**Electric linear actuator for adjustable beds**

**Who and why**
- The buyer makes hospital and nursing beds and sells them under its own name. It needs one push-pull drive for back and leg sections.
- A ward technician replaces a failed unit whole, at the bedside.
- Volume: 20,000 a year.

**What it must do**
- Stroke 150 mm. Rated 4,000 N at 4 mm/s.
- At most 6,000 N push and 4,000 N pull, along the rod only.
- Duty: 2 minutes on, 18 off.
- Hold those maximum loads with the power off.
- Stop by itself at both ends.
- A worn-out drive must not drop the bed section, whether the load pushes or pulls.

**What it must fit**
- Pins 325 mm apart closed, 475 mm open. The front pin is at right angles to the rear one.
- 12 mm pins through 6 mm lugs, which reach 16 mm past the pin's centre.
- Free space: 35 mm above the pin line, 175 mm below it, 85 mm wide in all. From 150 mm ahead of the rear pin, only 55 mm below the line. The flexible lead is exempt.
- The bed's control box: 24 V DC, reversed to change direction, limited to 6 A, lead shorted at rest. Four-pole DIN socket; plus on pin 3 runs the rod out, plus on pin 2 runs it in.

**Where it works**
- Wiped down and splashed: IP54.
- -26 to +65 °C.

**Mass and cost**
- No more than 2.5 kg, so that one hand can hold it while the pins go in.
- Factory cost no more than €40, with lead and plug.

**Design reasoning**

The useful output is small: 4,000 N × 4 mm/s = 16 W. The force and the length are harder. Closed, the pins are 325 mm apart and 150 mm of that is stroke, so 175 mm remains for two forks, a thrust bearing, a gear, a nut and a rod guide.

**Where the motor goes**

A 24 V brush motor of about 80 W is 56 mm across and 99 mm long with its brush cap. In line behind the screw it would push the closed length to 325 + 99 = 424 mm. Beside the rod it would have to end before the 150 mm mark, where the space below shrinks to 55 mm. That leaves about 24 mm for a spur train, and the reduction I need takes two spur stages with their shafts. A motor square to the rod needs only a worm and a wheel. The €40 decides for the worm.

Standing straight, the can would reach 28.3 + 28 = 56.3 mm from the rod's axis. With a 2.5 mm floor and the 28 mm that the arm needs on the other side, the housing would be 87 mm wide, over the limit. I lean the motor 11.5 degrees about the rod's axis, so that the can lies in the middle of the box. The housing is then 49 + 28 = 77 mm wide.

**Holding without a brake**

I choose a Tr16 x 3 screw with one start. Its lead angle is 3.8 degrees, so it locks itself down to a friction of 0.064. A two-start screw with a 6 mm lead would turn slower for the same speed, but it would run back below a friction of 0.127, and greased acetal on steel is nearer 0.1. It would need a brake, which the cost aim doesn't allow. Should well-run grease bring the friction down to 0.05, 6,000 N would return about 0.6 N m to the wheel, under 0.03 N m at the worm. The brushes' friction should hold that, and the shorted lead slows any creep.

The rest follows. 4 mm/s at 3 mm a turn is 80 rpm; with 22 teeth on a one-start worm the motor runs at 1,760 rpm. At a friction of 0.1 the screw takes 4.9 N m for 4,000 N. The worm passes 65%, so the motor gives 4.9 / 22 / 0.65 = 0.34 N m of its rated 0.44. At 6,000 N it needs 0.51, and the 6 A limit allows about 0.58.

The wheel is acetal, module 2, with a pitch circle of 44.6 mm. Its teeth carry 4.9 / 0.0223 = 220 N at the rated load. I estimate 18 MPa at the roots with 1.8 teeth sharing, and 27 MPa at 6,000 N. That leaves little at 65 °C. A wheel of 24 teeth would reach 26.3 mm from the axis, and the cover's inner face is at 25.5, so the whole cover would have to be deeper. I keep 22 teeth and test them hot. The rim is 6 mm thick under the teeth and would mould with voids, so the wheel is cut from bar. Two sintered steel inserts spread the key's force over twelve lobes.

**Where the thrust goes**

I keep the thrust out of the housing. A push runs from front clevis through rod, nut and screw into a double-row angular contact bearing, 3201, whose outer ring sits directly on the rear clevis's head. 6,000 N is a static equivalent load of 4.0 kN against its 5.6. A pull leaves the bearing through a circlip in the barrel of the motor bracket, whose floor hooks behind the same head. The groove's face is 88 mm², so 4,000 N presses on it with 46 MPa. The bracket is die-cast A380. It also locates the motor and the worm's tip, so one machined piece sets the 28.3 mm centre distance.

At full reach the drive is a 475 mm column. If all of it were as slender as the screw's 12.5 mm root, it would buckle at π² × 210,000 × 1,198 / 475² = 11 kN. The rod is 25 mm aluminium tube with a 2.3 mm wall; in steel it would weigh about 170 g more, which the mass limit makes unwelcome.

The drive nut is acetal. Its thirteen turns bear 4,000 / (13 × 68) = 4.5 MPa. Four fins run in tracks of a fixed aluminium guide tube and keep it from turning. Ahead of it a brass nut, 8 mm long, is screwed into the metal rod with thread lock. On each flank it has 0.3 mm more play than the acetal. When the acetal has worn that far, the brass takes the load, push or pull.

In a pocket behind the acetal thread the brass could catch only a push, and 6,000 N would press it into the acetal with 6,000 / 79 = 76 MPa; acetal yields at about 65, less when hot. In the rod its 2.3 turns bear 6,000 / (2.3 × 68) = 38 MPa, metal on metal. Its teeth are 1.25 mm thick at the root and bend there at about 190 MPa, where half-hard C360 yields at about 300. The screw would drag the brass round with some 10 N m; the thread lock holds about 480 mm² × 5 MPa × 11 mm = 26 N m. The inner and outer threads of both nuts start in step, and a gauge screw turns the brass to the middle of its play before the thread lock sets.

The brass takes its length from the front of the acetal. Eight of the thirteen turns therefore lie behind the rod's thread, and their load runs along the nut's wall: 8/13 × 6,000 / 105 = 35 MPa. That leaves little at 65 °C, so the nut is tested hot with the wheel.

**Stopping at each end**

An encoder would need electronics that the control box lacks. A lug on the nut pushes the lever of a changeover microswitch at each end. The switches are in series with the motor, each bridged by a diode so that the rod can leave its limit. A lever has only 1.2 mm left once its switch opens, so the switch also shorts the motor through a brake diode. The board carries two diodes near each switch. As the rod leaves a limit, one of them passes up to 6 A for about half a second, which a 5 A type bears. If a switch fails while running out, the brass nut meets a steel stop on the screw's tip 3 mm past the limit; running in, the travel also ends solidly about 3 mm past.

The lead enters through a moulded grommet on the seam and plugs into the switch board, a strip below the guide tube. The motor's leads run down the front wall of the box. Both plugs fit both sockets, so LEAD and MOTOR are printed beside them on the board, and the final run to both limits shows a swap.

**Housing and assembly**

Two shells in PA6-GF30 part along the rod's axis. They carry the motor's weight and up to 7.4 N m between gear unit and guide tube. 20,000 a year pays for their moulds, the bracket's die, the inserts' press tool and an extrusion die for the guide tube. The clevises are turned from free-cutting steel and chromed.

The drive is built as one unit: rear clevis into the bracket, screw and bearing in front of its head, wheel, motor, nuts with rod, tip stop, guide tube, guide bush, front clevis. The clevis is screwed home, turned back by less than half a turn until its hole lines up, and pinned, which sets its fork square to the rear one. The unit drops into the motor shell, then board and lead, then the cover with ten screws, all from one side. At the bed, two pins and one plug release the actuator.

Sponge cords lie under a tongue along the seam. O-rings seal the rod, the nose and the rear neck, and a membrane passes the air that the rod pumps.

**Against the brief**

- Stroke and pins: met at nominal, 150 mm, 325 and 475 mm, forks at 90 degrees; the switches' scatter can shift each end by up to 1.5 mm. The slots are 6.5 mm wide and go 19 mm past the pin at the front and 21 at the rear.
- Space: met. 29 mm above the line, 155 below, 77 wide; ahead of the 150 mm mark at most 43 below.
- 4,000 N at 4 mm/s, 2 minutes in 20: met by calculation, with 0.10 N m in hand at the motor. Its rating names no ambient temperature, so its maker must confirm the duty at 65 °C.
- 6,000 N push: to be tested, because of the wheel's teeth and the drive nut's wall at 65 °C. 4,000 N pull: to be tested hot as well. The circlip's groove bears it, but it stretches the nut's wall with 8/13 × 4,000 / 105 = 23 MPa, and that sum leaves out the thread's notches and creep.
- Holding without power: to be tested with run-in grease.
- Stopping at both ends: the circuit does it; the braking distance is to be tested.
- No drop when worn: open, and to be tested. By calculation the brass nut holds push and pull, with about 190 MPa at its roots at 6,000 N against a yield of about 300. But nothing shows when it has taken over, and in use it would wear out in its turn: the drive still needs a sign of that, such as a check of the rod's play at service. Before release a sample with the acetal thread cut out must hold both maximum loads at 65 °C. If the wheel's teeth wear out, only the screw's friction holds, and at 0.05 it would let 6,000 N run back. The screw therefore needs a finer lead: 2 mm would lock itself down to 0.041. That isn't in the model yet, and motor, gear and both nuts must be worked out anew for it. A second sample, with run-in grease and the wheel's teeth cut off, must therefore hold both loads too.
- Control box: met, 24 V on two cores, pins 3 and 2 as asked.
- IP54 and -26 to +65 °C: to be tested. The ten screw heads seat on bare plastic, and the slots for the front clevis's pin lie ahead of the rod seal, with only a dry thread between them and the rod's bore. Both need a sealant, which isn't specified so far.
- Mass: 2.35 kg by calculation, under the 2.5. The pieces come to 2.28, of which the motor is 0.75, and lead and grease add about 0.07. To be weighed.
- Cost: not costed. The single worm stage, the missing brake and the plain switches serve it, but only quotes for 20,000 a year can show the €40.

design.py (build123d, millimetres) builds the pieces and their assembly, and ends with product, the parts list, where each made piece names the folder of its shop programs. Its other words: bodies: what moves as one, the first standing still; joins: how the copies of a body hold; joints: a tree, each at 0 in the pose drawn; lifted: off the floor for this move; flexible: thin and springy; couples: gears, screws, belts and cables; followers: pushed along until they touch; cables: drawn only; order: each copy with the way it comes from, and how far; show: about six seconds of the product at work; stands: false if it is held, hung or bolted down; mounted: what a wall, door or bench holds; part_of: the larger machine; carries: the load of its use; yearly: how many are made in a year; spec: the ratings, loads, sizes and flows of such a product; drives: what moves each axis; tools: tool points with their payload; tolerances: datums, sizes and fits that matter, by piece. Part 1 of 2:

FILE: design.py
"""L-shaped 24 V bed actuator: 150 mm of stroke, 4,000 N at 4 mm/s, 6,000 N push and 4,000 N pull at the most."""
import functools
import math

from build123d import *


# The actuator's own frame: x along the rod from the rear pin, y toward the spine, z across the seam toward the motor shell.
STROKE = 150
CLOSED = STROKE + 175  # between the pins
OFF_LIMIT = 1.8
FRONT_PIN = CLOSED + OFF_LIMIT
OVERRUN = 3  # from each limit to the tip stop
TILT = 32.3

# Shells, outside; sizes at the seam
REAR, NOSE, SPINE, FLANK = 27, 290, 29, 28
UNDER_ROOT, UNDER_NOSE, GUSSET = 45, 34, 5  # the arm's underside is a wedge
BOX_FRONT, BOX_END, BOX_OUT = 112, 155, 49
HOOD_REAR, HOOD_FRONT, KNEE = 43, 90, 39
PAD = [(92, -38), (119, -38), (112, -18), (92, -18)]  # raised pad at the arm's root
PAD_OUT = 34
BOSS_D, BOSS_END, COLLAR_END = 44, 23, 298
DRAFT, SHUT_OFF, EDGE_R, WALL, FLOOR = 2, 3, 2, 3, 2.5
GROMMET_Y, GROMMET_NECK = -85, 10

# Shells, inside. They carry the guide tube and the motor's torque, and none of the rod's thrust.
RIB, RIB_DRAFT, CORE_DRAFT, CRADLE_PLAY = 2, 0.5, 1, 0.2
TONGUE_W, TONGUE_H, SEAM_PLAY, SEAM_R, SEAM_CORD, SEAM_SQUEEZE = 1, 1.5, 0.1, 1.5, 1.5, 0.5
VENT_AT, VENT_D, MEMBRANE_D, MEMBRANE_T = (100, -87), 2, 8, 0.3  # passes the air that the rod pumps
BRACKET_CRADLE_X, BRACKET_CRADLE_W = 48, 27
TUBE_CRADLES_X, BUSH_RIB_X = (118, 165, 232), 278
MOTOR_CRADLES_Y, MOTOR_CRADLE_END = (-62, -112), 97.5
SHELL_SCREW_D, SHELL_SCREW_L, SHELL_HEAD_D = 3.9, 25, 7.4
PILOT_D, THROUGH_D, SINK_D, STEM_D, CUP_D = 3.3, 4.3, 7.8, 7.8, 11.8
SCREW_SEAT, SEAT_FLOOR, BOX_LEVEL = 11.5, 3, 20  # head's seat below the boss's face; the box's bosses meet above the seam
# Shell screws: x, y, level at which the bosses meet, ways in which ribs tie them to the walls
SPINE_SCREWS = [(x, 22, 0, ()) for x in (40, 132, 200, BUSH_RIB_X)]
UNDER_SCREWS = [(132, -37, 0, ()), (200, -32.7, 0, ()), (BUSH_RIB_X, -22, 0, (270,))]
BOX_SCREWS = [(39, -33.5, BOX_LEVEL, (180,)), (38, -144, BOX_LEVEL, (180, 270)), (101, -144, BOX_LEVEL, (0, 270))]
SHELL_SCREWS = SPINE_SCREWS + UNDER_SCREWS + BOX_SCREWS

# Clevises, for 12 mm pins and 6 mm lugs
PIN_HOLE, PIN_LEAD_IN, SLOT = 12.1, 0.5, 6.5
REAR_D, REAR_TIP, REAR_SLOT, REAR_SHOULDER = 26, 12, 33, 22.8
NECK_D, NECK_END, SQUARE_D, HEAD_D, HEAD_REAR, HEAD_FRONT = 24, 27.4, 30, 31.9, 33, 37  # the square clocks it in the bracket, and the head backs the bearing
POCKET_D, POCKET_L = 20, 8  # in the head, for the bearing's nut
FRONT_D, FRONT_TIP, FRONT_SLOT, FRONT_BASE, TIP_CHAMFER = 24, 11, 30, 24, 1.5
PLUG_L, CROSS_PIN_BACK = 12, 7
EDGE = 0.5  # usual chamfer

# Worm gear, 22:1
# At 4,000 N the teeth carry 220 N over 10.6 mm of their width: 32 MPa at the root of one, 18 as 1.8 of them share it; 27 at 6,000 N.
MODULE, TEETH, PRESSURE_ANGLE, BACKLASH = 2, 22, 20, 0.3
WORM_D, WORM_L = 12, 28
LEAD_ANGLE = math.degrees(math.asin(MODULE / WORM_D))
WORM_LEAD = math.pi * MODULE / math.cos(math.radians(LEAD_ANGLE))
WHEEL_D = TEETH * WORM_LEAD / math.pi
WHEEL_LEAD = math.pi * WHEEL_D / math.tan(math.radians(LEAD_ANGLE))
CENTRES = (WHEEL_D + WORM_D) / 2
WHEEL_X, WHEEL_W = 66, 12
INSERT_D, INSERT_FLANGE, INSERT_BORE, INSERT_L = 31, 1.5, 16.1, 7.6  # one goes into each face of the wheel, and the circlips hold the two together
HUB_L = 2 * INSERT_L
LOBE_ROOT_D, LOBE_TIP_D, LOBE_R, LOBES, LOBE_PLAY = 25, 27.6, 1.6, 12, 0.06  # 6 mm of rim, 1.3 tooth depths, lie over them
KEY_W, KEY_L, KEY_DEEP, KEY_HUB = 5, 12, 3, 2.3  # DIN 6885

# Motor and its bracket, from the middle of the wheel
LEAN = 11.5  # about the rod's axis, so that the can lies in the middle of the box
MOTOR_FACE, CAN_D, CAN_L, CAN_WALL, CAP_D, CAP_L = 46, 56, 80, 2, 46, 11
ARMATURE_D, STACK_L, AIR_GAP, SHAFT_D, WORM_TIP_D = 40, 56, 0.5, 8, 5
MOTOR_PILOT_D, MOTOR_PILOT_L, MOTOR_SCREW_X, MOTOR_SCREW_L = 22, 2.5, 19.5, 10
TERMINAL_Z, TERMINAL_PITCH = -86, 6
WEB_REAR, WEB_T, CAST_DRAFT = -14, 5, 1.5
FLANGE_T, FLANGE_SEAT, FLANGE_L, FLANGE_W, FLANGE_END_W = 5.5, 4, 51, 30, 13
SPOT_D, WORM_PASS_D, MOTOR_HOLE_D = 8, 17, 4.5
BARREL_D, BARREL_REAR, SQUARE_PLAY = 38.4, NECK_END + 0.2 - WHEEL_X, 0.15  # holds the rear clevis's head and the bearing
BARREL_FLAT, BARREL_FLAT_END = 17.7, -20.5  # clears the shells' corner screw
LUG_Y, LUG_T, LUG_W, BUSH_D, BUSH_L = 18, 6, 14, 9, 5
PRESS = 0.03  # interference of the bush

# Lead screw Tr16 x 3 and its bearing 3201
# A push goes from the bearing's outer ring straight into the rear clevis, and a pull through the circlip and the bracket's barrel.
# 6,000 N are a static equivalent load of 4.0 kN, against the bearing's 5.6 kN.
SCREW_D, LEAD, SCREW_ROOT, NUT_MINOR, NUT_MAJOR, FLANK_ANGLE = 16, 3, 12.5, 13, 16.5, 15
SCREW_FLAT, NUT_FLAT = 1, 1.15  # widths of the grooves' floors
BEARING_X, BEARING_BORE, BEARING_D, BEARING_W, END_PLAY = HEAD_FRONT, 12, 32, 15.9, 0.2
BORE_GROOVE_D, BORE_GROOVE_W, BORE_CLIP_T = 33.7, 1.3, 1.2  # DIN 472
SHAFT_GROOVE_D, SHAFT_GROOVE_W, SHAFT_CLIP_T = 15.2, 1.1, 1  # DIN 471
SCREW_X = BEARING_X + BEARING_W  # its shoulder
BORE_CLIP_X = SCREW_X + END_PLAY
SHAFT_GROOVES_X = [WHEEL_X + side * ((HUB_L + SHAFT_GROOVE_W) / 2 + 0.05) for side in (-1, 1)]  # their middles
SEAT_END, THREAD_START, RELIEF_D = 22.8, 27.3, 12.2
TAIL_D, TAIL_PITCH, TAIL_RELIEF_D, TAIL_RELIEF_W, TAIL_END, TAIL_NUT_AF, TAIL_NUT_T = 10, 1, 8.6, 2, 22.9, 16, 5
TIP_D, TIP_PITCH, TIP_TAPPED, TIP_DRILLED, CENTRE_D = 8, 1.25, 13, 17, 9  # a tapped centre hole
STOP_D, STOP_T, STUB_L, STUB_RELIEF_D, STUB_RELIEF_W = 20, 4, 10, 6.3, 2  # steadies the tip; the nut or the front clevis meets it if a limit switch fails
STOP_HOLE_D, STOP_HOLE_PITCH = 3, 13  # for a two-pin driver, which reaches it down the rod's bore

# Nut, rod and guide tube
# Thirteen turns of the drive nut bear 4.5 MPa at 4,000 N. Eight lie behind the rod's thread, and at 6,000 N their load puts 35 MPa on the spigot's wall.
ROD_D, ROD_WALL, ROD_THREAD, FINE_PITCH, RUN_OUT = 25, 2.3, 22, 1.5, 2.5
NUT_X = SCREW_X + SEAT_END + OVERRUN + OFF_LIMIT
NUT_L, NUT_HEAD, TRIP_REAR, NUT_LEAD_IN = 50, 20, 11, 1.9  # the length is that of both nuts together
THREAD_END = NUT_X - OFF_LIMIT + NUT_L + STROKE + OVERRUN - SCREW_X
FINS, FIN_W, FIN_R, TRIP_W, TRIP_R = 4, 3, 15.6, 4, 24.5  # the trip lug works the limit switches
SAFETY_L, SAFETY_GAP, SAFETY_PLAY = 8, 0.5, 0.3  # ahead of the drive nut, in the rod's thread; it rides without load until the drive nut has worn through the play on a flank
DRIVE_L = NUT_L - SAFETY_L - SAFETY_GAP
# The rod and the front clevis are each screwed home, turned back by less than half a turn until their holes line up, and pinned.
# That sets the fork at 45 degrees to the fins. The threads carry the load: 9 MPa of shear in the drive nut and 11 in the rod at 6,000 N, or 17 in the rod if the safety nut carries it alone.
TURNED_BACK, LOCK_D, LOCK_L, LOCK_R, LOCK_BOSS_D, LOCK_SLOT_W, LOCK_SLOT_L, NOTCH_L = 0.4, 3, 24, 12.1, 6.2, 3.1, 4.2, 5
LOCK_WALL = 0.3  # ISO 13337, light duty, which the acetal nut bears
ROD_X = NUT_X + NUT_HEAD + TURNED_BACK
ROD_L = FRONT_PIN - FRONT_BASE - TURNED_BACK - ROD_X
ROD_ENDS = [(NOTCH_L, NUT_L - NUT_HEAD + 1), (RUN_OUT, PLUG_L + 1)]  # depths of counterbore and thread, at the nut and at the clevis
TUBE_X, TUBE_END, TUBE_D, TUBE_BORE, TUBE_THREAD = 77, 270, 35, 28.4, 30
TRACK_W, TRACK_R, KEYWAY_W, KEYWAY_R, LAND_W = 3.4, 15.9, 2.6, 16.3, 1.8
TRIP_SLOT_W, TRIP_SLOT_END = 8, 255.5
BUSH_X, BUSH_END, ROD_PLAY, BUSH_GROOVE_D = 260, 296, 0.3, 32
CORD, GROOVE_W, GLAND, REAR_SEAL_X, ROD_SEAL_X, NOSE_SEAL_X = 2, 2.6, 1.65, 25.1, 283.5, 292
NECK_BORE, NOSE_BORE = NECK_D + 0.3, TUBE_D + 0.3

# Limit switches and their board
# The trip lug pushes each lever head-on, so every switch opens: scatter only moves the end of the stroke, by 1.5 mm at the most.
# A lever opens its switch after 2.8 mm and has 1.2 mm more; the switch changes over and brakes the motor, so that the rod stops within them.
SWITCH_L, SWITCH_H, SWITCH_T, SWITCH_FOOT, PLUNGER_D, PLUNGER_X = 19.8, 10.2, 6.4, 2.9, 2, -2.5
HINGE, LEVER_L, LEVER_W, LEVER_T = (-8.6, 7.6), 22, 3.6, 0.3
LEVER_FREE, LEVER_END, LEVER_STOP = 12.5, 3.5, 2  # its slope at rest, at the end of the stroke, and at the most; the switch opens at 5
SWITCH_PINS, SWITCH_PIN_ROW, SWITCH_HOLE, SWITCH_ASIDE = (-8, 0.8, 8), -5.4, 1.5, 12.2  # common, open, closed
BOARD_REAR, BOARD_FRONT, BOARD_W, WAIST_W, BOARD_T, BOARD_TOP = 72.5, 266, 46, 14, 1.6, -26
POST_X, POST_W, POST_TOP = 95, 10, 20
DIODES_X, DIODES_Y = (107, 250), (9, 17)  # near each limit switch, one that bridges it and one that brakes the motor
SOCKET_X, SOCKETS_Z, SOCKET_PITCH, SOCKET_HOLE, SOCKET_H, HOUSING_H = 101, (6.5, 15.5), 3.96, 1.7, 3.2, 13.3  # JST VH

# Lead and its right-angle DIN plug
LEAD_D, CORE_D = 6, 2
GROMMET_D, GROMMET_TIP_D, GROMMET_BEAD_D, GROMMET_L = 14, 11.5, 13, 17
GROMMET_SQUEEZE = 0.3  # of its neck's wall, between the shells
DIN_D, DIN_L, DIN_NECK_D, DIN_NECK_L, DIN_SHIELD_D, DIN_SHIELD_L, DIN_RELIEF_L = 18, 18, 16, 8, 13.2, 10, 31
DIN_AT, DIN_HEADING, DIN_ROLL = (263, 142), 121, 15
LEAD_TURNS = [(168, 60, 70), (184, 145, 75), (218, 177, 0), (245, 140, -85), (246, 85, -95), (215, 57, 180), (186, 90, 88), (193, 143, 75),
              (217, 168, 0), (236, 138, -87), (238, 90, -92), (217, 67, 180)]


def tan(degrees):
    return math.tan(math.radians(degrees))


def sin(degrees):
    return math.sin(math.radians(degrees))


def turned(profile):
    """An outline of (radius, z), revolved about z."""
    with BuildPart() as body:
        with BuildSketch(Plane.XZ):
            Polygon(*profile, align=None)
        revolve(axis=Axis.Z)
    return body.part


def ring(outer, bore, z0, z1, edge=0.0):
    with BuildPart() as body:
        with BuildSketch(Plane.XY.offset(z0)):
            Circle(outer / 2)
            if bore:
                Circle(bore / 2, mode=Mode.SUBTRACT)
        extrude(amount=z1 - z0)
        if edge:
            chamfer(body.edges().filter_by(GeomType.CIRCLE), edge)
    return body.part


def along_x(d, x0, x1, y=0):
    return Solid.make_cylinder(d / 2, x1 - x0, Plane((x0, y, 0), z_dir=(1, 0, 0)))


def helical_groove(floor_r, mouth_r, floor_w, flank, lead, z0, z1):
    """The turns of a right-hand groove that passes z = 0 on the +x side, from below z0 to above z1."""
    mouth_w = floor_w + 2 * abs(mouth_r - floor_r) * tan(flank)
    with BuildPart() as turn:
        with BuildSketch(Plane.XZ):
            Polygon((floor_r, -floor_w / 2), (mouth_r, -mouth_w / 2), (mouth_r, mouth_w / 2), (floor_r, floor_w / 2), align=None)
        sweep(path=Edge.make_helix(lead, lead, floor_r), is_frenet=True)
    return [Pos(0, 0, k * lead) * turn.part for k in range(math.floor(z0 / lead - 0.5), math.ceil(z1 / lead + 0.5))]


def fluted(outer, root, width, count, start=0):
    """A round section with straight-sided lobes."""
    with BuildSketch() as section:
        with PolarLocations(outer / 4, count, start):
            Rectangle(outer / 2, width)
        Circle(outer / 2, mode=Mode.INTERSECT)
        Circle(root / 2)
    return section.sketch


# ---------------------------------------------------------------- shells

ARM = [(BOX_FRONT, -UNDER_ROOT - GUSSET), (BOX_FRONT + GUSSET, -UNDER_ROOT), (NOSE, -UNDER_NOSE), (NOSE, SPINE), (REAR, SPINE)]
OUTLINE = [(REAR, -BOX_END), (BOX_FRONT, -BOX_END), *ARM]
ARM_STUB = [(REAR, -2 * KNEE), (BOX_FRONT, -2 * KNEE), *ARM]
HOOD = [(REAR, -BOX_END), (BOX_FRONT, -BOX_END), (BOX_FRONT, -KNEE), (HOOD_FRONT, SPINE), (HOOD_REAR, SPINE), (REAR, -KNEE)]
MOTOR_FRAME = Pos(WHEEL_X, 0, 0) * Rot(LEAN, 0, 0)
MOTOR_PLACE = MOTOR_FRAME * Pos(0, -MOTOR_FACE, CENTRES) * Rot(-90, 0, 0)


def plan(outline, inset=0.0):
    with BuildSketch() as face:
        Polygon(*outline, align=None)
        if inset:
            offset(amount=-inset, kind=Kind.INTERSECTION)
    return face.sketch


def block(outline, height, inset=0.0, radius=0.0):
    """A drafted block that stands on the seam, with rounded edges."""
    with BuildPart() as body:
        extrude(plan(outline, inset), amount=height, taper=CORE_DRAFT if inset else DRAFT)
        if radius:
            fillet([e for e in body.edges() if e.center().Z > 0.1], radius)
    return body.part


def round_end(d, root, end, draft, radius=0):
    """Half a round boss on the rod's axis, with a drafted end face."""
    way = math.copysign(1, end - root)
    with BuildPart() as boss:
        add(along_x(d, min(root, end + way), max(root, end + way)))
        split(bisect_by=Plane((end, 0, 0), z_dir=(-way, 0, -tan(draft))))
        if radius:
            fillet(boss.faces().sort_by(Axis.X)[0 if way < 0 else -1].edges(), radius)
        split(bisect_by=Plane.XY)
    return boss.part


def rib(x0, x1, y0, y1, top=0.0):
    """A rib with these sizes at its top, which thickens toward the shell's floor."""
    grow = 2 * (BOX_OUT - top) * tan(RIB_DRAFT)
    with BuildPart() as body:
        with BuildSketch(Plane(((x0 + x1) / 2, (y0 + y1) / 2, BOX_OUT), x_dir=(1, 0, 0), z_dir=(0, 0, -1))):
            Rectangle(abs(x1 - x0) + grow, abs(y1 - y0) + grow)
        extrude(amount=BOX_OUT - top, taper=RIB_DRAFT)
    return body.part


def cross_rib(x, y0=-BOX_OUT, y1=SPINE, top=0.0):
    return rib(x - RIB / 2, x + RIB / 2, y0, y1, top)


def post(x, y, d, z0, z1):
    """Round, d across at z0, and wider toward z1."""
    wide = d / 2 + abs(z1 - z0) * tan(RIB_DRAFT)
    return Solid.make_cone(d / 2, wide, abs(z1 - z0), Plane((x, y, z0), z_dir=(0, 0, z1 - z0)))


def notch(x0, x1, y0, y1, depth, draft):
    """Room for something that lies in a rib, open toward the seam; these are its sizes at the floor."""
    grow = 2 * (depth + 1) * tan(draft)
    with BuildPart() as body:
        with BuildSketch(Plane(((x0 + x1) / 2, (y0 + y1) / 2, -1))):
            Rectangle(x1 - x0 + grow, y1 - y0 + grow)
        extrude(amount=depth + 1, taper=draft)
    return body.part


def seam_strip(width, past):
    """The plan of the tongue, its groove or the cords in it: three lengths, which end at the two O-rings and at the grommet."""
    boss, rear, nose = BOSS_D / 2 - SEAM_PLAY, REAR_SEAL_X - WALL / 2, NOSE_SEAL_X + WALL / 2
    edge = [*OUTLINE[:5], (NOSE, -boss), (nose, -boss), (nose, boss), (NOSE, boss), *OUTLINE[5:], (REAR, boss), (rear, boss), (rear, -boss), (REAR, -boss)]
    with BuildSketch() as middle:
        add(plan(edge, WALL / 2))
        fillet(middle.vertices(), SEAM_R)
    with BuildSketch() as strip:
        offset(middle.sketch, width / 2)
        add(offset(middle.sketch, -width / 2, mode=Mode.PRIVATE), mode=Mode.SUBTRACT)
        for x, y, bore in ((REAR_SEAL_X, 0, NECK_BORE), (NOSE_SEAL_X, 0, NOSE_BORE), (BOX_FRONT, GROMMET_Y, GROMMET_NECK)):
            with Locations((x, y)):
                Rectangle(2 * WALL, bore - 2 * past, mode=Mode.SUBTRACT)
    return strip.sketch


@functools.cache
def shell_skin(deep):
    """The outside of a half, standing on the seam. The deep one carries the hood over the motor."""
    with BuildPart() as skin:
        add(block(ARM_STUB if deep else OUTLINE, FLANK, 0, EDGE_R))
        if deep:
            add(block(HOOD, BOX_OUT, 0, EDGE_R))
            add(block(PAD, PAD_OUT, 0, EDGE_R / 2))
        add(round_end(BOSS_D, REAR + WALL, BOSS_END, SHUT_OFF, EDGE))
        add(round_end(BOSS_D, NOSE - WALL, COLLAR_END, SHUT_OFF, EDGE_R / 2))
    return skin.part


def shell_ribs(deep):
    """Cradles, keys and slots of a half."""
    under = BOARD_TOP - BOARD_T
    with BuildPart() as ribs:
        add(cross_rib(BRACKET_CRADLE_X, -BRACKET_CRADLE_W / 2, BRACKET_CRADLE_W / 2))
        add(along_x(BARREL_D, BRACKET_CRADLE_X - RIB, BRACKET_CRADLE_X + RIB), mode=Mode.SUBTRACT)
        # Cradles of the guide tube, each with a way for the trip lug and a slot for the switch board
        for x in TUBE_CRADLES_X:
            add(cross_rib(x))
            add(along_x(TUBE_D + 2 * CRADLE_PLAY, x - RIB, x + RIB), mode=Mode.SUBTRACT)
            add(notch(x - RIB, x + RIB, under + EDGE, 0, TRIP_SLOT_W / 2, CORE_DRAFT), mode=Mode.SUBTRACT)
            add(notch(x - RIB, x + RIB, under - SEAM_PLAY, BOARD_TOP + SEAM_PLAY, WAIST_W / 2 + SEAM_PLAY, RIB_DRAFT), mode=Mode.SUBTRACT)
        # The key keeps the tube from turning along its whole length, and the rib in the guide bush's groove from sliding
        key = KEYWAY_W / 2 - CRADLE_PLAY
        add(rib(TUBE_X, TUBE_END - EDGE, -key, key, KEYWAY_R + CRADLE_PLAY))
        add(cross_rib(BUSH_RIB_X, UNDER_SCREWS[-1][1], SPINE_SCREWS[-1][1]))
        add(along_x(BUSH_GROOVE_D + 4 * CRADLE_PLAY, BUSH_RIB_X - RIB, BUSH_RIB_X + RIB), mode=Mode.SUBTRACT)
        # Slotted post for the board's edge, beside the sockets
        add(cross_rib(POST_X, under + (BOARD_T - POST_W) / 2, under + (BOARD_T + POST_W) / 2, POST_TOP))
        add(notch(POST_X - RIB, POST_X + RIB, under - SEAM_PLAY, BOARD_TOP + SEAM_PLAY, BOARD_W / 2 + 3 * SEAM_PLAY, RIB_DRAFT), mode=Mode.SUBTRACT)
        # Cradles of the motor; in the deep half they end 3 mm short of the level of its axis
        for y in MOTOR_CRADLES_Y:
            level = CENTRES / math.cos(math.radians(LEAN)) + y * tan(LEAN)
            add(rib(REAR, MOTOR_CRADLE_END, y - RIB / 2, y + RIB / 2, level + 3 if deep else 0))
        can = MOTOR_PLACE * ring(CAN_D + 2 * CRADLE_PLAY, 0, -CAN_L, 0)
        add(can if deep else can.mirror(Plane.XY), mode=Mode.SUBTRACT)
    return ribs.part


def shell_bosses(deep):
    """Screw bosses and their ties."""
    solids = []
    for x, y, level, ties in SHELL_SCREWS:
        face = level if deep else -level
        shoulder = face if deep else face + SCREW_SEAT - SEAT_FLOOR
        solids.append(post(x, y, STEM_D, face, BOX_OUT))
        if not deep:  # the bracket's barrel passes the corner screw's cup
            solids.append(post(x, y, CUP_D, shoulder, BOX_OUT) - along_x(BARREL_D, REAR, BRACKET_CRADLE_X))
        if not ties:  # next to the spine or the underside it is one with the wall
            wall = math.copysign(BOX_OUT, y)
            solids.append(rib(x - STEM_D / 3, x + STEM_D / 3, y, wall))
            if not deep:
                solids.append(rib(x - CUP_D / 3, x + CUP_D / 3, y, wall, shoulder))
        for way in ties:
            solids.append(Pos(x, y) * Rot(0, 0, way) * rib(0, CUP_D, -RIB / 2, RIB / 2, max(face, 0) + 1))
    return solids


def screw_sinks():
    """Counterbores in the cover shell's outside."""
    return [post(x, y, SINK_D, SCREW_SEAT - level, FLANK + 1) for x, y, level, _ in SHELL_SCREWS]


def shell_half(deep):
    with BuildPart() as room:
        add(block(ARM_STUB if deep else OUTLINE, FLANK - FLOOR, WALL))
        if deep:
            add(block(HOOD, BOX_OUT - FLOOR, WALL))
            add(block(PAD, PAD_OUT - FLOOR, WALL))
        add(round_end(BOSS_D - 2 * WALL, REAR + 2 * WALL, NECK_END - 0.2, RIB_DRAFT))
        add(shell_ribs(deep), mode=Mode.SUBTRACT)
        add(shell_bosses(deep), mode=Mode.SUBTRACT)
    with BuildPart() as half:
        add(shell_skin(deep))
        add(room.part, mode=Mode.SUBTRACT)
        # Openings for the rear clevis, the guide bush and the grommet
        add(along_x(NECK_BORE, BOSS_END - 1, NECK_END + 1), mode=Mode.SUBTRACT)
        add(along_x(NOSE_BORE, NOSE - 2 * WALL, COLLAR_END + 1), mode=Mode.SUBTRACT)
        add(along_x(GROMMET_NECK, BOX_FRONT - 2 * WALL, BOX_FRONT + 1, GROMMET_Y), mode=Mode.SUBTRACT)
        if deep:
            extrude(seam_strip(TONGUE_W, 0), amount=TONGUE_H, dir=(0, 0, -1))
            for x, y, level, _ in SHELL_SCREWS:
                add(post(x, y, PILOT_D - 0.3, (BOX_OUT if level else FLANK) - FLOOR, level), mode=Mode.SUBTRACT)
        else:
            extrude(seam_strip(TONGUE_W + 2 * SEAM_PLAY, 2 * EDGE), amount=TONGUE_H + SEAM_CORD - SEAM_SQUEEZE, dir=(0, 0, 1), mode=Mode.SUBTRACT)
            add(post(*VENT_AT, VENT_D, FLANK, FLANK - FLOOR), mode=Mode.SUBTRACT)
            for x, y, level, _ in BOX_SCREWS:  # these bosses reach on into the deep half
                shoulder = SCREW_SEAT - SEAT_FLOOR - level
                add([post(x, y, STEM_D, -level, 0), post(x, y, CUP_D, shoulder, 0)])
            add(screw_sinks(), mode=Mode.SUBTRACT)
            for x, y, level, _ in SHELL_SCREWS:
                add(post(x, y, THROUGH_D, SCREW_SEAT - level, -level), mode=Mode.SUBTRACT)
    return half.part


def make_motor_shell():
    return shell_half(True)


def make_cover_shell():
    return mirror(shell_half(False), Plane.XY)


# ---------------------------------------------------------------- clevises and rod (z along the rod)

def rear_clevis_profile():
    body, neck, square, head = REAR_D / 2, NECK_D / 2, SQUARE_D / 2, HEAD_D / 2
    return [(0, -REAR_TIP), (body - 2 * EDGE, -REAR_TIP), (body, 2 * EDGE - REAR_TIP), (body, REAR_SHOULDER), (neck, REAR_SHOULDER), (neck, NECK_END),
            (square - EDGE, NECK_END), (square, NECK_END + EDGE), (square, HEAD_REAR), (head - 0.3, HEAD_REAR), (head, HEAD_REAR + 0.3), (head, HEAD_FRONT - 0.3), (head - 0.3, HEAD_FRONT),
            (POCKET_D / 2, HEAD_FRONT), (POCKET_D / 2, HEAD_FRONT - POCKET_L), (0, HEAD_FRONT - POCKET_L)]


def front_clevis_profile():
    body, plug, end = FRONT_D / 2, ROD_THREAD / 2, -FRONT_BASE - PLUG_L
    return [(0, end), (plug - 2 * EDGE, end), (plug, end + 2 * EDGE), (plug, -FRONT_BASE),
            (body, -FRONT_BASE), (body, FRONT_TIP - TIP_CHAMFER), (body - TIP_CHAMFER, FRONT_TIP), (0, FRONT_TIP)]


def clevis(profile, d, slot_from, slot_to):
    """The pin lies along x, through the origin."""
    mouth = PIN_HOLE / 2 + PIN_LEAD_IN
    with BuildPart() as body:
        add(turned(profile))
        with Locations((0, 0, (slot_from + slot_to) / 2)):
            Box(SLOT, 2 * d, abs(slot_to - slot_from), mode=Mode.SUBTRACT)
        with BuildSketch():
            Polygon((-d / 2, 0), (d / 2, 0), (d / 2, mouth), (d / 2 - PIN_LEAD_IN, PIN_HOLE / 2), (PIN_LEAD_IN - d / 2, PIN_HOLE / 2), (-d / 2, mouth), align=None)
        revolve(axis=Axis.X, mode=Mode.SUBTRACT)
    return body.part


def make_rear_clevis():
    with BuildPart() as body:
        add(clevis(rear_clevis_profile(), REAR_D, -REAR_TIP, REAR_SLOT - REAR_TIP))
        add(ring(REAR_D, NECK_BORE - 2 * GLAND, REAR_SEAL_X - GROOVE_W / 2, REAR_SEAL_X + GROOVE_W / 2), mode=Mode.SUBTRACT)
        with BuildSketch(Plane.XY.offset(NECK_END)):  # the square goes into the bracket either way
            Circle(HEAD_D)
            Rectangle(REAR_D, REAR_D, mode=Mode.SUBTRACT)
        extrude(amount=HEAD_REAR - NECK_END, mode=Mode.SUBTRACT)
    return body.part


def make_front_clevis():
    with BuildPart() as body:
        add(clevis(front_clevis_profile(), FRONT_D, FRONT_TIP - FRONT_SLOT, FRONT_TIP))
        with Locations(Location((0, 0, -FRONT_BASE - CROSS_PIN_BACK), (0, 90, 0))):
            Cylinder(LOCK_D / 2, FRONT_D, mode=Mode.SUBTRACT)
    return body.part


LOCK_SLOT_Z = ROD_L + TURNED_BACK - CROSS_PIN_BACK


def make_rod_tube():
    outer, bore, thread, mouth = ROD_D / 2, ROD_D / 2 - ROD_WALL, ROD_THREAD / 2, ROD_THREAD / 2 + 0.1
    rear, front = ([(outer, EDGE), (outer - EDGE, 0), (mouth, 0), (mouth, plain), (thread, plain), (thread, deep), (bore, deep)] for plain, deep in ROD_ENDS)
    with BuildPart() as rod:
        add(turned(rear + [(r, ROD_L - z) for r, z in reversed(front)]))
        with BuildSketch(Plane.XZ):  # notches for the nut's pin and slots for the clevis's, all in one plane
            SlotOverall(2 * NOTCH_L, LOCK_SLOT_W, rotation=90)
            with Locations((0, LOCK_SLOT_Z)):
                SlotOverall(LOCK_SLOT_L, LOCK_SLOT_W, rotation=90)
        extrude(amount=ROD_D, both=True, mode=Mode.SUBTRACT)
    return rod.part


def nut_phase(x):
    """Where the groove of a nut that begins at x passes its own +x side."""
    return (SCREW_X - x + LEAD / 2 - LEAD * LEAN / 360) % LEAD


def nut_thread(x, length, play=0.0):
    """With more play on each flank, if wanted."""
    return [Pos(0, 0, nut_phase(x)) * turn for turn in helical_groove(NUT_MAJOR / 2, NUT_MINOR / 2 - 0.2, NUT_FLAT + 2 * play, FLANK_ANGLE, LEAD, -nut_phase(x), length - nut_phase(x))]


NUT_DRAFT = RIB_DRAFT + 0.1
SAFETY_X = NUT_X + NUT_L - SAFETY_L


def nut_head():
    """Hub, fins, the lock pin's boss and the trip lug, drafted both ways from the lug's rear face."""
    parting, hub = Plane.XY.offset(TRIP_REAR), ROD_THREAD + 2 * EDGE
    with BuildPart() as nut:
        for length in (-TRIP_REAR, NUT_HEAD - TRIP_REAR):
            lean = 2 * abs(length) * tan(NUT_DRAFT)
            loft([parting * fluted(2 * FIN_R, hub, FIN_W, FINS, 45), parting.offset(length) * fluted(2 * FIN_R - lean, hub - lean, FIN_W - lean, FINS, 45)], ruled=True)
            with BuildSketch(parting):
                with Locations((0, -LOCK_R)):
                    Circle(LOCK_BOSS_D / 2)
            extrude(amount=length, taper=NUT_DRAFT)
        with BuildSketch(parting):
            with Locations((0, -(TRIP_R + LOCK_R) / 2)):
                RectangleRounded(TRIP_W, TRIP_R - LOCK_R, EDGE)
        extrude(amount=NUT_HEAD - TRIP_REAR, taper=NUT_DRAFT)
    return nut.part


def make_drive_nut():
    spigot, bore, mouth = ROD_THREAD / 2, NUT_MINOR / 2, NUT_MINOR / 2 + NUT_LEAD_IN
    with BuildPart() as nut:
        add(nut_head())
        add(turned([(0, NUT_HEAD), (spigot, NUT_HEAD), (spigot, DRIVE_L - 2 * EDGE), (spigot - 2 * EDGE, DRIVE_L), (0, DRIVE_L)]))
        add(turned([(0, 0), (mouth, 0), (bore, NUT_LEAD_IN), (bore, DRIVE_L - EDGE), (bore + EDGE, DRIVE_L), (0, DRIVE_L)]), mode=Mode.SUBTRACT)
        add(Pos(0, -LOCK_R) * ring(LOCK_D, 0, 0, LOCK_L), mode=Mode.SUBTRACT)
        add(nut_thread(NUT_X, DRIVE_L), mode=Mode.SUBTRACT)
    return nut.part


def make_safety_nut():
    bore, outer = NUT_MINOR / 2, ROD_THREAD / 2
    with BuildPart() as nut:
        add(turned([(bore + EDGE, 0), (outer - 2 * EDGE, 0), (outer, 2 * EDGE), (outer, SAFETY_L - 2 * EDGE), (outer - 2 * EDGE, SAFETY_L),
                    (bore + EDGE, SAFETY_L), (bore, SAFETY_L - EDGE), (bore, EDGE)]))
        add(nut_thread(SAFETY_X, SAFETY_L, SAFETY_PLAY), mode=Mode.SUBTRACT)
    return nut.part


# ---------------------------------------------------------------- lead screw (z from its shoulder)

def screw_tail_profile():
    """From the M10 x 1 end to the start of the thread."""
    tail, relief, journal, seat, end = TAIL_D / 2, TAIL_RELIEF_D / 2, BEARING_BORE / 2, SCREW_D / 2, TAIL_RELIEF_W - BEARING_W
    return [(0, -TAIL_END), (tail - EDGE, -TAIL_END), (tail, EDGE - TAIL_END), (tail, -BEARING_W), (relief, -BEARING_W), (relief, end), (journal - EDGE, end), (journal, end + EDGE),
            (journal, 0), (seat, 0), (seat, SEAT_END), (RELIEF_D / 2, SEAT_END), (RELIEF_D / 2, THREAD_START), (0, THREAD_START)]


def make_lead_screw():
    crest, tapped, drilled = SCREW_D / 2, THREAD_END - TIP_TAPPED, THREAD_END - TIP_DRILLED
    with BuildPart() as thread:
        add(turned([(0, THREAD_START), (crest, THREAD_START), (crest, THREAD_END - NUT_LEAD_IN), (crest - NUT_LEAD_IN, THREAD_END), (CENTRE_D / 2, THREAD_END),
                    (TIP_D / 2, THREAD_END - (CENTRE_D - TIP_D) / 2 / tan(30)), (TIP_D / 2, tapped), ((TIP_D - TIP_PITCH) / 2, tapped), ((TIP_D - TIP_PITCH) / 2, drilled), (0, drilled - (TIP_D - TIP_PITCH) / 2 * tan(20))]))
        add(helical_groove(SCREW_ROOT / 2, crest + 0.2, SCREW_FLAT, FLANK_ANGLE, LEAD, THREAD_START, THREAD_END), mode=Mode.SUBTRACT)
    with BuildPart() as tail:
        add(turned(screw_tail_profile()))
        for x in SHAFT_GROOVES_X:
            add(ring(SCREW_D + 1, SHAFT_GROOVE_D, x - SCREW_X - SHAFT_GROOVE_W / 2, x - SCREW_X + SHAFT_GROOVE_W / 2), mode=Mode.SUBTRACT)
        with BuildSketch(Plane.YZ.offset(crest - KEY_DEEP)):
            with Locations((0, WHEEL_X - SCREW_X)):
                SlotOverall(KEY_L, KEY_W, rotation=90)
        extrude(amount=KEY_W, mode=Mode.SUBTRACT)
    with BuildPart() as screw:
        add([thread.part, tail.part])
    return screw.part


def tip_stop_profile():
    """From the stub's end to the head's; z = 0 is the face that seats on the screw."""
    stub, relief, head = TIP_D / 2, STUB_RELIEF_D / 2, STOP_D / 2
    return [(0, -STUB_L), (stub - 2 * EDGE, -STUB_L), (stub, 2 * EDGE - STUB_L), (stub, -STUB_RELIEF_W), (relief, -STUB_RELIEF_W), (relief, 0),
            (head - EDGE / 2, 0), (head, EDGE / 2), (head, STOP_T - EDGE), (head - EDGE, STOP_T), (0, STOP_T)]


def make_tip_stop():
    with BuildPart() as stop:
        add(turned(tip_stop_profile()))
        with PolarLocations(STOP_HOLE_PITCH / 2, 2):
            Cylinder(STOP_HOLE_D / 2, 3 * STOP_T, mode=Mode.SUBTRACT)
    return stop.part


# ---------------------------------------------------------------- guide tube and what it carries

def tube_section():
    """Fluted outside, with lands over the nut's tracks and beside the keyways."""
    with BuildSketch() as section:
        add([fluted(TUBE_D, 2 * KEYWAY_R, TRACK_W + 2 * LAND_W, FINS, 45), fluted(TUBE_D, 2 * KEYWAY_R, KEYWAY_W + 2 * LAND_W, 2)])
        add(fluted(2 * TRACK_R, TUBE_BORE, TRACK_W, FINS, 45), mode=Mode.SUBTRACT)
        with PolarLocations(KEYWAY_R + KEYWAY_W / 2, 2):
            RectangleRounded(KEYWAY_W, KEYWAY_W, 0.4, mode=Mode.SUBTRACT)
    return section.sketch


TUBE_L = TUBE_END - TUBE_X
TUBE_THREAD_L = TUBE_END - BUSH_X + 1


def make_guide_tube():
    with BuildPart() as tube:
        extrude(tube_section(), amount=TUBE_L)
        add(ring(TUBE_THREAD, 0, TUBE_L - TUBE_THREAD_L, TUBE_L), mode=Mode.SUBTRACT)
        add(ring(TUBE_THREAD + 0.2, 0, TUBE_L - RUN_OUT, TUBE_L), mode=Mode.SUBTRACT)
        with BuildSketch(Plane.XZ):  # the trip lug's way, open at the rear
            SlotOverall(2 * (TRIP_SLOT_END - TUBE_X), TRIP_SLOT_W, rotation=90)
        extrude(amount=TUBE_D, mode=Mode.SUBTRACT)
    return tube.part


BUSH_SLEEVE, GUIDE_L = TUBE_END - BUSH_X, BUSH_END - BUSH_X
BUSH_GROOVES = [(BUSH_RIB_X - BUSH_X, BUSH_GROOVE_D), (NOSE_SEAL_X - BUSH_X, NOSE_BORE - 2 * GLAND)]  # for the shells' rib and for the nose seal


def make_guide_bush():
    bore, sleeve, head = (ROD_D + ROD_PLAY) / 2, TUBE_THREAD / 2, TUBE_D / 2
    with BuildPart() as bush:
        add(turned([(bore + EDGE, 0), (sleeve - 2 * EDGE, 0), (sleeve, 2 * EDGE), (sleeve, BUSH_SLEEVE), (head, BUSH_SLEEVE), (head, GUIDE_L - EDGE),
                    (head - EDGE, GUIDE_L), (bore, GUIDE_L), (bore, EDGE)]))
        rod_seal = ROD_SEAL_X - BUSH_X
        add(ring(ROD_D + 2 * GLAND, 0, rod_seal - GROOVE_W / 2, rod_seal + GROOVE_W / 2), mode=Mode.SUBTRACT)
        for z, d in BUSH_GROOVES:
            add(ring(TUBE_D + 1, d, z - GROOVE_W / 2, z + GROOVE_W / 2), mode=Mode.SUBTRACT)
    return bush.part


# ---------------------------------------------------------------- worm wheel and bracket

def insert_lobes(less=0.0):
    root = (LOBE_ROOT_D - less) / 2
    with BuildSketch() as lobes:
        Circle(root)
        with PolarLocations(LOBE_TIP_D / 2 - LOBE_R, LOBES):
            Circle(LOBE_R - less / 2)
        fillet([v for v in lobes.vertices() if abs(math.hypot(v.X, v.Y) - root) < 1e-4], (LOBE_R + less) / 2)
    return lobes.sketch


def insert_bore():
    with BuildSketch() as bore:
        Circle(INSERT_BORE / 2)
        with Locations(((SCREW_D / 2 + KEY_HUB) / 2, 0)):
            RectangleRounded(SCREW_D / 2 + KEY_HUB, KEY_W + 0.06, 0.25)
    return bore.sketch


def make_wheel_insert():
    with BuildPart() as insert:
        add(ring(INSERT_D, 0, 0, INSERT_FLANGE))
        extrude(insert_lobes(LOBE_PLAY), amount=INSERT_L)
        extrude(insert_bore(), amount=INSERT_L, mode=Mode.SUBTRACT)
    return insert.part


def wheel_section():
    """Involute teeth in the wheel's middle plane, with a gap on -x."""
    pressure = math.atan(tan(PRESSURE_ANGLE) / math.cos(math.radians(LEAD_ANGLE)))
    base, root, tip = WHEEL_D / 2 * math.cos(pressure), WHEEL_D / 2 - 1.25 * MODULE, WHEEL_D / 2 + MODULE
    involute = lambda a: math.tan(a) - a
    half = lambda r: math.pi / 2 / TEETH - BACKLASH / WHEEL_D + involute(pressure) - involute(math.acos(min(base / r, 1)))
    at = lambda r, a: (r * math.cos(a), r * math.sin(a))
    radii = [root, *(base + (tip - base) * k / 4 for k in range(5))]
    with BuildSketch() as section:
        with BuildLine():
            for k in range(TEETH):
                middle, pitch = (2 * k + 1) * math.pi / TEETH, 2 * math.pi / TEETH
                Spline(*[at(r, middle - half(r)) for r in radii])
                ThreePointArc(at(tip, middle - half(tip)), at(tip, middle), at(tip, middle + half(tip)))
                Spline(*[at(r, middle + half(r)) for r in reversed(radii)])
                ThreePointArc(at(root, middle + half(root)), at(root, middle + pitch / 2), at(root, middle + pitch - half(root)))
        make_face()
    return section.face()


def make_worm_wheel():
    # Cut from extruded bar, as a rim this thick would mould with voids
    twist = 360 * WHEEL_W / WHEEL_LEAD
    rear = Pos(0, 0, -WHEEL_W / 2) * Rot(0, 0, -twist / 2) * wheel_section()
    with BuildPart() as wheel:
        add(Solid.extrude_linear_with_rotation(rear, (0, 0, 0), (0, 0, WHEEL_W), twist))
        extrude(insert_lobes(), amount=WHEEL_W, both=True, mode=Mode.SUBTRACT)
    return wheel.part


UPRIGHT = Rot(-LEAN, 0, 0)  # the shells' y and z in the bracket
SEAT_FLOOR_X, WEB_FRONT = HEAD_REAR - WHEEL_X, WEB_REAR + WEB_T


def square_hole():
    """For the rear clevis's square, through the barrel's floor."""
    with BuildPart() as hole:
        for x, grow in ((BARREL_REAR, 2 * WEB_T * tan(CAST_DRAFT)), (SEAT_FLOOR_X + EDGE, 0)):
            with BuildSketch(Plane.YZ.offset(x)):
                Circle((SQUARE_D + grow) / 2 + SQUARE_PLAY)
                Rectangle(REAR_D + grow + 2 * SQUARE_PLAY, REAR_D + grow + 2 * SQUARE_PLAY, mode=Mode.INTERSECT)
        loft(ruled=True)
    return UPRIGHT * hole.part


def bracket_casting(stock=0.0):
    """As it leaves the die, which parts at the web's rear face; stock stands on the motor's face."""
    face, back, half = -MOTOR_FACE, FLANGE_T - MOTOR_FACE, FLANGE_L / 2
    parting = Plane.YZ.offset(WEB_REAR)
    barrel = BARREL_D / 2
    with BuildPart() as flange:
        with BuildSketch(Plane.XZ.offset(MOTOR_FACE + 2)):
            with Locations((0, CENTRES)):
                side = [(-half, FLANGE_END_W / 2), (WEB_REAR, FLANGE_W / 2), (MOTOR_PILOT_D / 3, FLANGE_W / 2 - 0.5), (half, FLANGE_END_W / 2)]
                Polygon(*side, *[(x, -z) for x, z in reversed(side)], align=None)
        extrude(amount=-FLANGE_T - 4)
        with BuildSketch():
            lean = lambda x: (half - WEB_REAR - abs(x - WEB_REAR)) * tan(1)
            ends = (-half, WEB_REAR, half)
            Polygon(*[(x, face - (stock + lean(x) if stock else 0)) for x in ends], *[(x, back - lean(WEB_REAR) + lean(x)) for x in reversed(ends)], align=None)
        extrude(amount=2 * CENTRES, mode=Mode.INTERSECT)
    with BuildPart() as bracket:
        with BuildSketch(parting):
            foot, top = FLANGE_W / 2 - 1, LUG_Y + LUG_T / 2 + 1
            Polygon((back - 2, CENTRES - foot), (-0.8 * barrel, -barrel / 2), (0.9 * barrel, 0), (top, CENTRES - LUG_W / 2 - 1),
                    (top, CENTRES + LUG_W / 2 + 1), (back - 2, CENTRES + foot), align=None)
            Circle(barrel)
        extrude(amount=WEB_T, taper=CAST_DRAFT)
        with BuildSketch(parting):
            Circle(barrel)
        extrude(amount=BARREL_REAR - WEB_REAR, taper=CAST_DRAFT)
        with BuildSketch(UPRIGHT * Plane.XY):
            low = BARREL_FLAT - (BARREL_FLAT_END - BARREL_REAR) * tan(1)
            Polygon((BARREL_REAR, low), (BARREL_FLAT_END, BARREL_FLAT), (BARREL_FLAT_END + barrel - BARREL_FLAT, barrel), (BARREL_REAR, barrel), align=None)
        extrude(amount=barrel, both=True, mode=Mode.SUBTRACT)
        with BuildSketch(parting):  # lug for the worm's tip
            with Locations((LUG_Y, CENTRES)):
                RectangleRounded(LUG_T + 0.6, LUG_W + 0.6, 1.5)
        extrude(amount=LUG_W / 2 - WEB_REAR, taper=CAST_DRAFT)
        add(flange.part)
    return bracket.part


def make_motor_bracket():
    face = Plane((0, -MOTOR_FACE, CENTRES), x_dir=(1, 0, 0), z_dir=(0, 1, 0))
    with BuildPart() as bracket:
        add(bracket_casting())
        pilot, seat, mouth = MOTOR_PILOT_D / 2 + 0.01, MOTOR_PILOT_L + 0.3, MOTOR_FACE + LUG_Y - LUG_T
        add(face * turned([(0, 0), (pilot + EDGE, 0), (pilot, EDGE), (pilot, seat), (WORM_PASS_D / 2, seat), (WORM_PASS_D / 2, FLANGE_T), (0, FLANGE_T)]), mode=Mode.SUBTRACT)
        add(face * ring(BUSH_D, 0, mouth, mouth + 2 * LUG_T), mode=Mode.SUBTRACT)
        for way in (-1, 1):
            screw = face * Pos(way * MOTOR_SCREW_X, 0)
            add([screw * ring(MOTOR_HOLE_D, 0, 0, FLANGE_T), screw * ring(SPOT_D, 0, FLANGE_SEAT, FLANGE_T)], mode=Mode.SUBTRACT)
        seat, groove, clip = BEARING_D / 2, BORE_GROOVE_D / 2, BORE_CLIP_X + BORE_CLIP_T - WHEEL_X
        add(Plane.YZ * turned([(0, SEAT_FLOOR_X), (seat, SEAT_FLOOR_X), (seat, clip - BORE_GROOVE_W), (groove, clip - BORE_GROOVE_W), (groove, clip), (seat, clip),
                               (seat, WEB_FRONT - EDGE), (seat + EDGE, WEB_FRONT), (0, WEB_FRONT)]), mode=Mode.SUBTRACT)
        add(square_hole(), mode=Mode.SUBTRACT)
    return bracket.part


# ---------------------------------------------------------------- switch board (x as the actuator's, y toward the cover shell)

LEVER_TIP = HINGE[1] + LEVER_L * sin(LEVER_END) + LEVER_T / 2  # from a switch's holes, at the end of the stroke
SWITCH_PLACES = [Location((NUT_X - OFF_LIMIT + NUT_HEAD + STROKE + LEVER_TIP, -SWITCH_ASIDE, BOARD_T), (0, 0, 90)),  # run-out limit
                 Location((NUT_X - OFF_LIMIT + TRIP_REAR - LEVER_TIP, SWITCH_ASIDE, BOARD_T), (0, 0, -90))]  # run-in limit
LEVER_SLOPES = [LEVER_FREE, math.degrees(math.asin(sin(LEVER_END) + OFF_LIMIT / LEVER_L))]
SOCKET_PLACES = [Pos(SOCKET_X, -z, 0) * Rot(180, 0, 0) for z in SOCKETS_Z]  # lead, motor; the board is printed LEAD and MOTOR beside them
POLES = {1: -SOCKET_PITCH / 2, 2: SOCKET_PITCH / 2}  # along a socket's own y
WAIST = (TUBE_CRADLES_X[0] - RIB / 2 - 0.4, TUBE_CRADLES_X[-1] + RIB / 2 + 0.4)  # its shoulders lie against the outer cradles


def board_outline():
    with BuildSketch() as outline:
        with Locations(((BOARD_REAR + BOARD_FRONT) / 2, 0)):
            Rectangle(BOARD_FRONT - BOARD_REAR, BOARD_W)
        with Locations(*[(sum(WAIST) / 2, way * BOARD_W / 2) for way in (-1, 1)]):
            Rectangle(WAIST[1] - WAIST[0], BOARD_W - WAIST_W, mode=Mode.SUBTRACT)
        fillet(outline.vertices(), EDGE)
    return outline.sketch


def make_switch_board():
    with BuildPart() as board:
        extrude(board_outline(), amount=BOARD_T)
        with Locations(*[place * Pos(x, SWITCH_PIN_ROW) for place in SWITCH_PLACES for x in SWITCH_PINS]):
            Cylinder(SWITCH_HOLE / 2, 4 * BOARD_T, mode=Mode.SUBTRACT)
        with Locations(*[place * Pos(0, y) for place in SOCKET_PLACES for y in POLES.values()]):
            Cylinder(SOCKET_HOLE / 2, 4 * BOARD_T, mode=Mode.SUBTRACT)
    return board.part


# ---------------------------------------------------------------- bought pieces

UP = (Align.CENTER, Align.CENTER, Align.MIN)


def make_motor_can():
    with BuildPart() as can:
        add(ring(CAN_D, 0, -CAN_L, 0))
        fillet(can.edges().filter_by(GeomType.CIRCLE), 1.5)
        add(ring(MOTOR_PILOT_D, 0, 0, MOTOR_PILOT_L))
        add([ring(CAN_D - 2 * CAN_WALL, 0, CAN_WALL - CAN_L, -9), ring(ARMATURE_D, 0, -CAN_L, -9), ring(SHAFT_D + 0.04, 0, -9, MOTOR_PILOT_L)], mode=Mode.SUBTRACT)
        with Locations((-MOTOR_SCREW_X, 0), (MOTOR_SCREW_X, 0)):
            Hole(2, 8)
    return can.part


def make_motor_magnet():
    with BuildPart() as magnet:
        with BuildSketch(Plane.XZ):
            with Locations((ARMATURE_D / 2 + AIR_GAP, -16)):
                Rectangle((CAN_D - ARMATURE_D) / 2 - CAN_WALL - AIR_GAP, STACK_L, align=(Align.MIN, Align.MAX))
        revolve(axis=Axis.Z, revolution_arc=140)
    return magnet.part


def make_motor_brush_cap():
    cap, end = CAP_D / 2, -CAN_L - CAP_L
    with BuildPart() as body:
        add(turned([(cap - 2, -CAN_L), (cap, -CAN_L), (cap, end + 1), (cap - 1, end), (11, end), (10, end - 8), (0, end - 8), (0, end - 6),
                    (SHAFT_D / 2 + 0.02, end - 6), (SHAFT_D / 2 + 0.02, end + 2), (cap - 2, end + 2)]))
        with Locations(*[Location((cap - 1, way * TERMINAL_PITCH / 2, TERMINAL_Z), (0, 90, 0)) for way in (-1, 1)]):
            Cylinder(2, 3, align=UP)  # where the leads come out
    return body.part

def make_motor_armature():
    shaft, stack, worm, half = SHAFT_D / 2, ARMATURE_D / 2, WORM_D / 2 + MODULE, WORM_L / 2
    with BuildPart() as thread:
        add(ring(2 * worm, 0, -half, half))
        floor = WORM_LEAD / 2 - 2.5 * MODULE * tan(PRESSURE_ANGLE)
        with Locations(Rot(0, 0, 270)):
            add(helical_groove(WORM_D / 2 - 1.25 * MODULE, worm + 0.2, floor, PRESSURE_ANGLE, WORM_LEAD, -half, half), mode=Mode.SUBTRACT)
    tip, end, tail = WORM_TIP_D / 2 - 0.015, MOTOR_FACE + LUG_Y + LUG_T / 2 + 1, -16 - STACK_L
    with BuildPart() as armature:
        add(turned([(0, -CAN_L - CAP_L - 5), (shaft, -CAN_L - CAP_L - 5), (shaft, -CAN_L - 8), (9, -CAN_L - 8), (9, tail - 9), (stack - 4, tail - 7), (stack - 2, tail), (stack, tail),
                    (stack, -16), (stack - 2, -16), (stack - 4, -10), (shaft, -10), (shaft, MOTOR_FACE - half), (0, MOTOR_FACE - half)]))
        add(Pos(0, 0, MOTOR_FACE) * thread.part)
        add(turned([(0, MOTOR_FACE + half), (tip, MOTOR_FACE + half), (tip, end - EDGE), (tip - EDGE, end), (0, end)]))
    return armature.part


def make_bearing_inner_ring():
    return ring(18, BEARING_BORE, 0, BEARING_W, 0.3)


def make_bearing_outer_ring():
    outer = BEARING_D / 2
    return turned([(9.05, 0.5), (13.5, 0.5), (13.5, 0), (outer - EDGE, 0), (outer, EDGE), (outer, BEARING_W - EDGE), (outer - EDGE, BEARING_W), (13.5, BEARING_W),
                   (13.5, BEARING_W - 0.5), (9.05, BEARING_W - 0.5)])


def make_worm_bush():
    """ISO 2795, s7 outside, for an H7 seat."""
    return ring(BUSH_D + PRESS, WORM_TIP_D, 0, BUSH_L, 0.3)


def make_bearing_nut():
    face, corner = TAIL_NUT_AF / 2, TAIL_NUT_AF / 2 + 1.3
    with BuildPart() as nut:
        with BuildSketch():
            RegularPolygon(face, 6, major_radius=False)
        extrude(amount=TAIL_NUT_T)
        add(turned([(TAIL_D / 2, 0), (face - 0.2, 0), (corner, 1), (corner, TAIL_NUT_T - 1), (face - 0.2, TAIL_NUT_T), (TAIL_D / 2, TAIL_NUT_T)]), mode=Mode.INTERSECT)
    return nut.part


def make_wheel_key():
    with BuildPart() as key:
        with BuildSketch():
            SlotOverall(KEY_L, KEY_W)
        extrude(amount=KEY_W)
        chamfer(key.faces().sort_by(Axis.Z)[0].edges() + key.faces().sort_by(Axis.Z)[-1].edges(), 0.3)
    return key.part


def make_lock_pin():
    with BuildPart() as pin:
        Cylinder(LOCK_D / 2, LOCK_L)
        chamfer(pin.edges().filter_by(GeomType.CIRCLE), LOCK_WALL / 2)
        Cylinder(LOCK_D / 2 - LOCK_WALL, LOCK_L, mode=Mode.SUBTRACT)
        with Locations((0, -LOCK_D / 2)):
            Box(0.36, LOCK_D, LOCK_L, mode=Mode.SUBTRACT)
    return pin.part


def make_motor_screw():
    with BuildPart() as screw:
        add(turned([(0, -MOTOR_SCREW_L), (1.55, -MOTOR_SCREW_L), (2, 0.5 - MOTOR_SCREW_L), (2, 0), (3.5, 0), (3.5, 3.6), (3.15, 4), (0, 4)]))
        with BuildSketch(Plane.XY.offset(4)):
            RegularPolygon(1.5, 6, major_radius=False)
        extrude(amount=-2.2, mode=Mode.SUBTRACT)
    return screw.part


def make_shell_screw():
    shank, head = SHELL_SCREW_D / 2, SHELL_HEAD_D / 2
    with BuildPart() as screw:
        add(turned([(0, -SHELL_SCREW_L), (0.4, -SHELL_SCREW_L), (shank, 3.1 - SHELL_SCREW_L), (shank, 0), (head, 0), (head, 1.9), (2.45, 3.2), (0, 3.2)]))
        with BuildSketch(Plane.XY.offset(3.2)):
            Rectangle(4, 0.9)
            Rectangle(0.9, 4)
        extrude(amount=-1.7, mode=Mode.SUBTRACT)
    return screw.part


def o_ring(bore):
    with BuildPart() as seal:
        Torus((bore + CORD) / 2, CORD / 2)
    return seal.part


def make_rod_seal():
    return o_ring(ROD_D)


def make_nose_seal():
    return o_ring(NOSE_BORE - 2 * GLAND)


def make_rear_seal():
    return o_ring(NECK_BORE - 2 * GLAND)


def seam_cord(place):
    """A round sponge cord, as it lies pressed into the cover's groove; the lengths count from the motor box's end."""
    with BuildPart() as cord:
        length = seam_strip(TONGUE_W + 2 * SEAM_PLAY, 0).faces().sort_by(lambda face: face.bounding_box().min.Y)[place]
        extrude(Pos(0, 0, SEAM_SQUEEZE - TONGUE_H) * length, amount=SEAM_CORD, dir=(0, 0, -1))
    return cord.part


def make_box_seal():
    return seam_cord(0)


def make_underside_seal():
    return seam_cord(1)


def make_spine_seal():
    return seam_cord(2)


def make_vent_membrane():
    return ring(MEMBRANE_D, 0, 0, MEMBRANE_T)


def make_bearing_circlip():
    outer, width, lug, gap = BORE_GROOVE_D / 2, 3.2, 5.4, 6.6
    with BuildPart() as clip:
        with BuildSketch():
            Circle(outer)
            with Locations((0, -0.2 * width)):
                Circle(outer - 0.8 * width, mode=Mode.SUBTRACT)
            with Locations((0, -outer)):
                Rectangle(gap + 10, 2 * lug + 1)
            Circle(outer, mode=Mode.INTERSECT)
            Rectangle(gap, 2 * outer, align=(Align.CENTER, Align.MAX), mode=Mode.SUBTRACT)
            with Locations(*[(way * (gap / 2 + 2.5), 3.9 - outer) for way in (-1, 1)]):
                Circle(1.25, mode=Mode.SUBTRACT)
        extrude(amount=BORE_CLIP_T)
    return clip.part


def make_wheel_circlip():
    inner, width, lug, gap = SHAFT_GROOVE_D / 2, 2.2, 3.7, 3.3
    with BuildPart() as clip:
        with BuildSketch():
            with Locations((0, 0.2 * width)):
                Circle(inner + 0.8 * width)
            with Locations((0, -inner - lug)):
                Rectangle(gap + 6.8, inner + lug)
            Circle(inner + lug, mode=Mode.INTERSECT)
            Circle(inner, mode=Mode.SUBTRACT)
            Rectangle(gap, 4 * inner, align=(Align.CENTER, Align.MAX), mode=Mode.SUBTRACT)
            with Locations(*[(way * (gap / 2 + 1.7), -9) for way in (-1, 1)]):
                Circle(0.85, mode=Mode.SUBTRACT)
        extrude(amount=SHAFT_CLIP_T / 2, both=True)
    return clip.part


def make_limit_switch():
    """It lies on its side, with the lever toward +y and its terminals bent down into the board."""
    top, middle = SWITCH_H - SWITCH_FOOT, SWITCH_T / 2
    with BuildPart() as case:
        with Locations((0, top - SWITCH_H / 2)):
            Box(SWITCH_L, SWITCH_H, SWITCH_T, align=UP)
        chamfer(case.edges().filter_by(Axis.Z), 0.4)
        with Locations((-4.75, 0), (4.75, 0)):
            Cylinder(1.2, SWITCH_T, align=UP, mode=Mode.SUBTRACT)
        with Locations((PLUNGER_X, top - 1.4, middle)):
            Box(PLUNGER_D + 0.9, 2.8, PLUNGER_D + 0.1, mode=Mode.SUBTRACT)
        with Locations((*HINGE, middle)):
            Cylinder(0.65, LEVER_W + 0.2, mode=Mode.SUBTRACT)
        with Locations(*[(x, SWITCH_PIN_ROW - 0.25, middle) for x in SWITCH_PINS]):
            Box(1.2, -SWITCH_PIN_ROW, 0.5, align=(Align.CENTER, Align.MIN, Align.CENTER))
            Box(1.2, 0.5, middle + 3.5, align=(Align.CENTER, Align.MIN, Align.MAX))
    return case.part


def make_switch_lever():
    along = PLUNGER_X - HINGE[0]
    with BuildPart() as lever:
        with Locations(Rot(0, 0, LEVER_FREE)):
            Cylinder(0.6, LEVER_W)
            Box(LEVER_L, LEVER_T, LEVER_W, align=(Align.MIN, Align.CENTER, Align.CENTER))
        with Locations(Location((along, along * tan(LEVER_FREE) - 0.1, 0), (90, 0, 0))):
            Cylinder(PLUNGER_D / 2, 2.5, align=UP)
    return lever.part


def make_board_diode():
    with BuildPart() as diode:
        Box(6.9, 5.9, 2.3, align=UP)
        Box(7.9, 3, 1.2, align=UP)  # its two terminals
    return diode.part
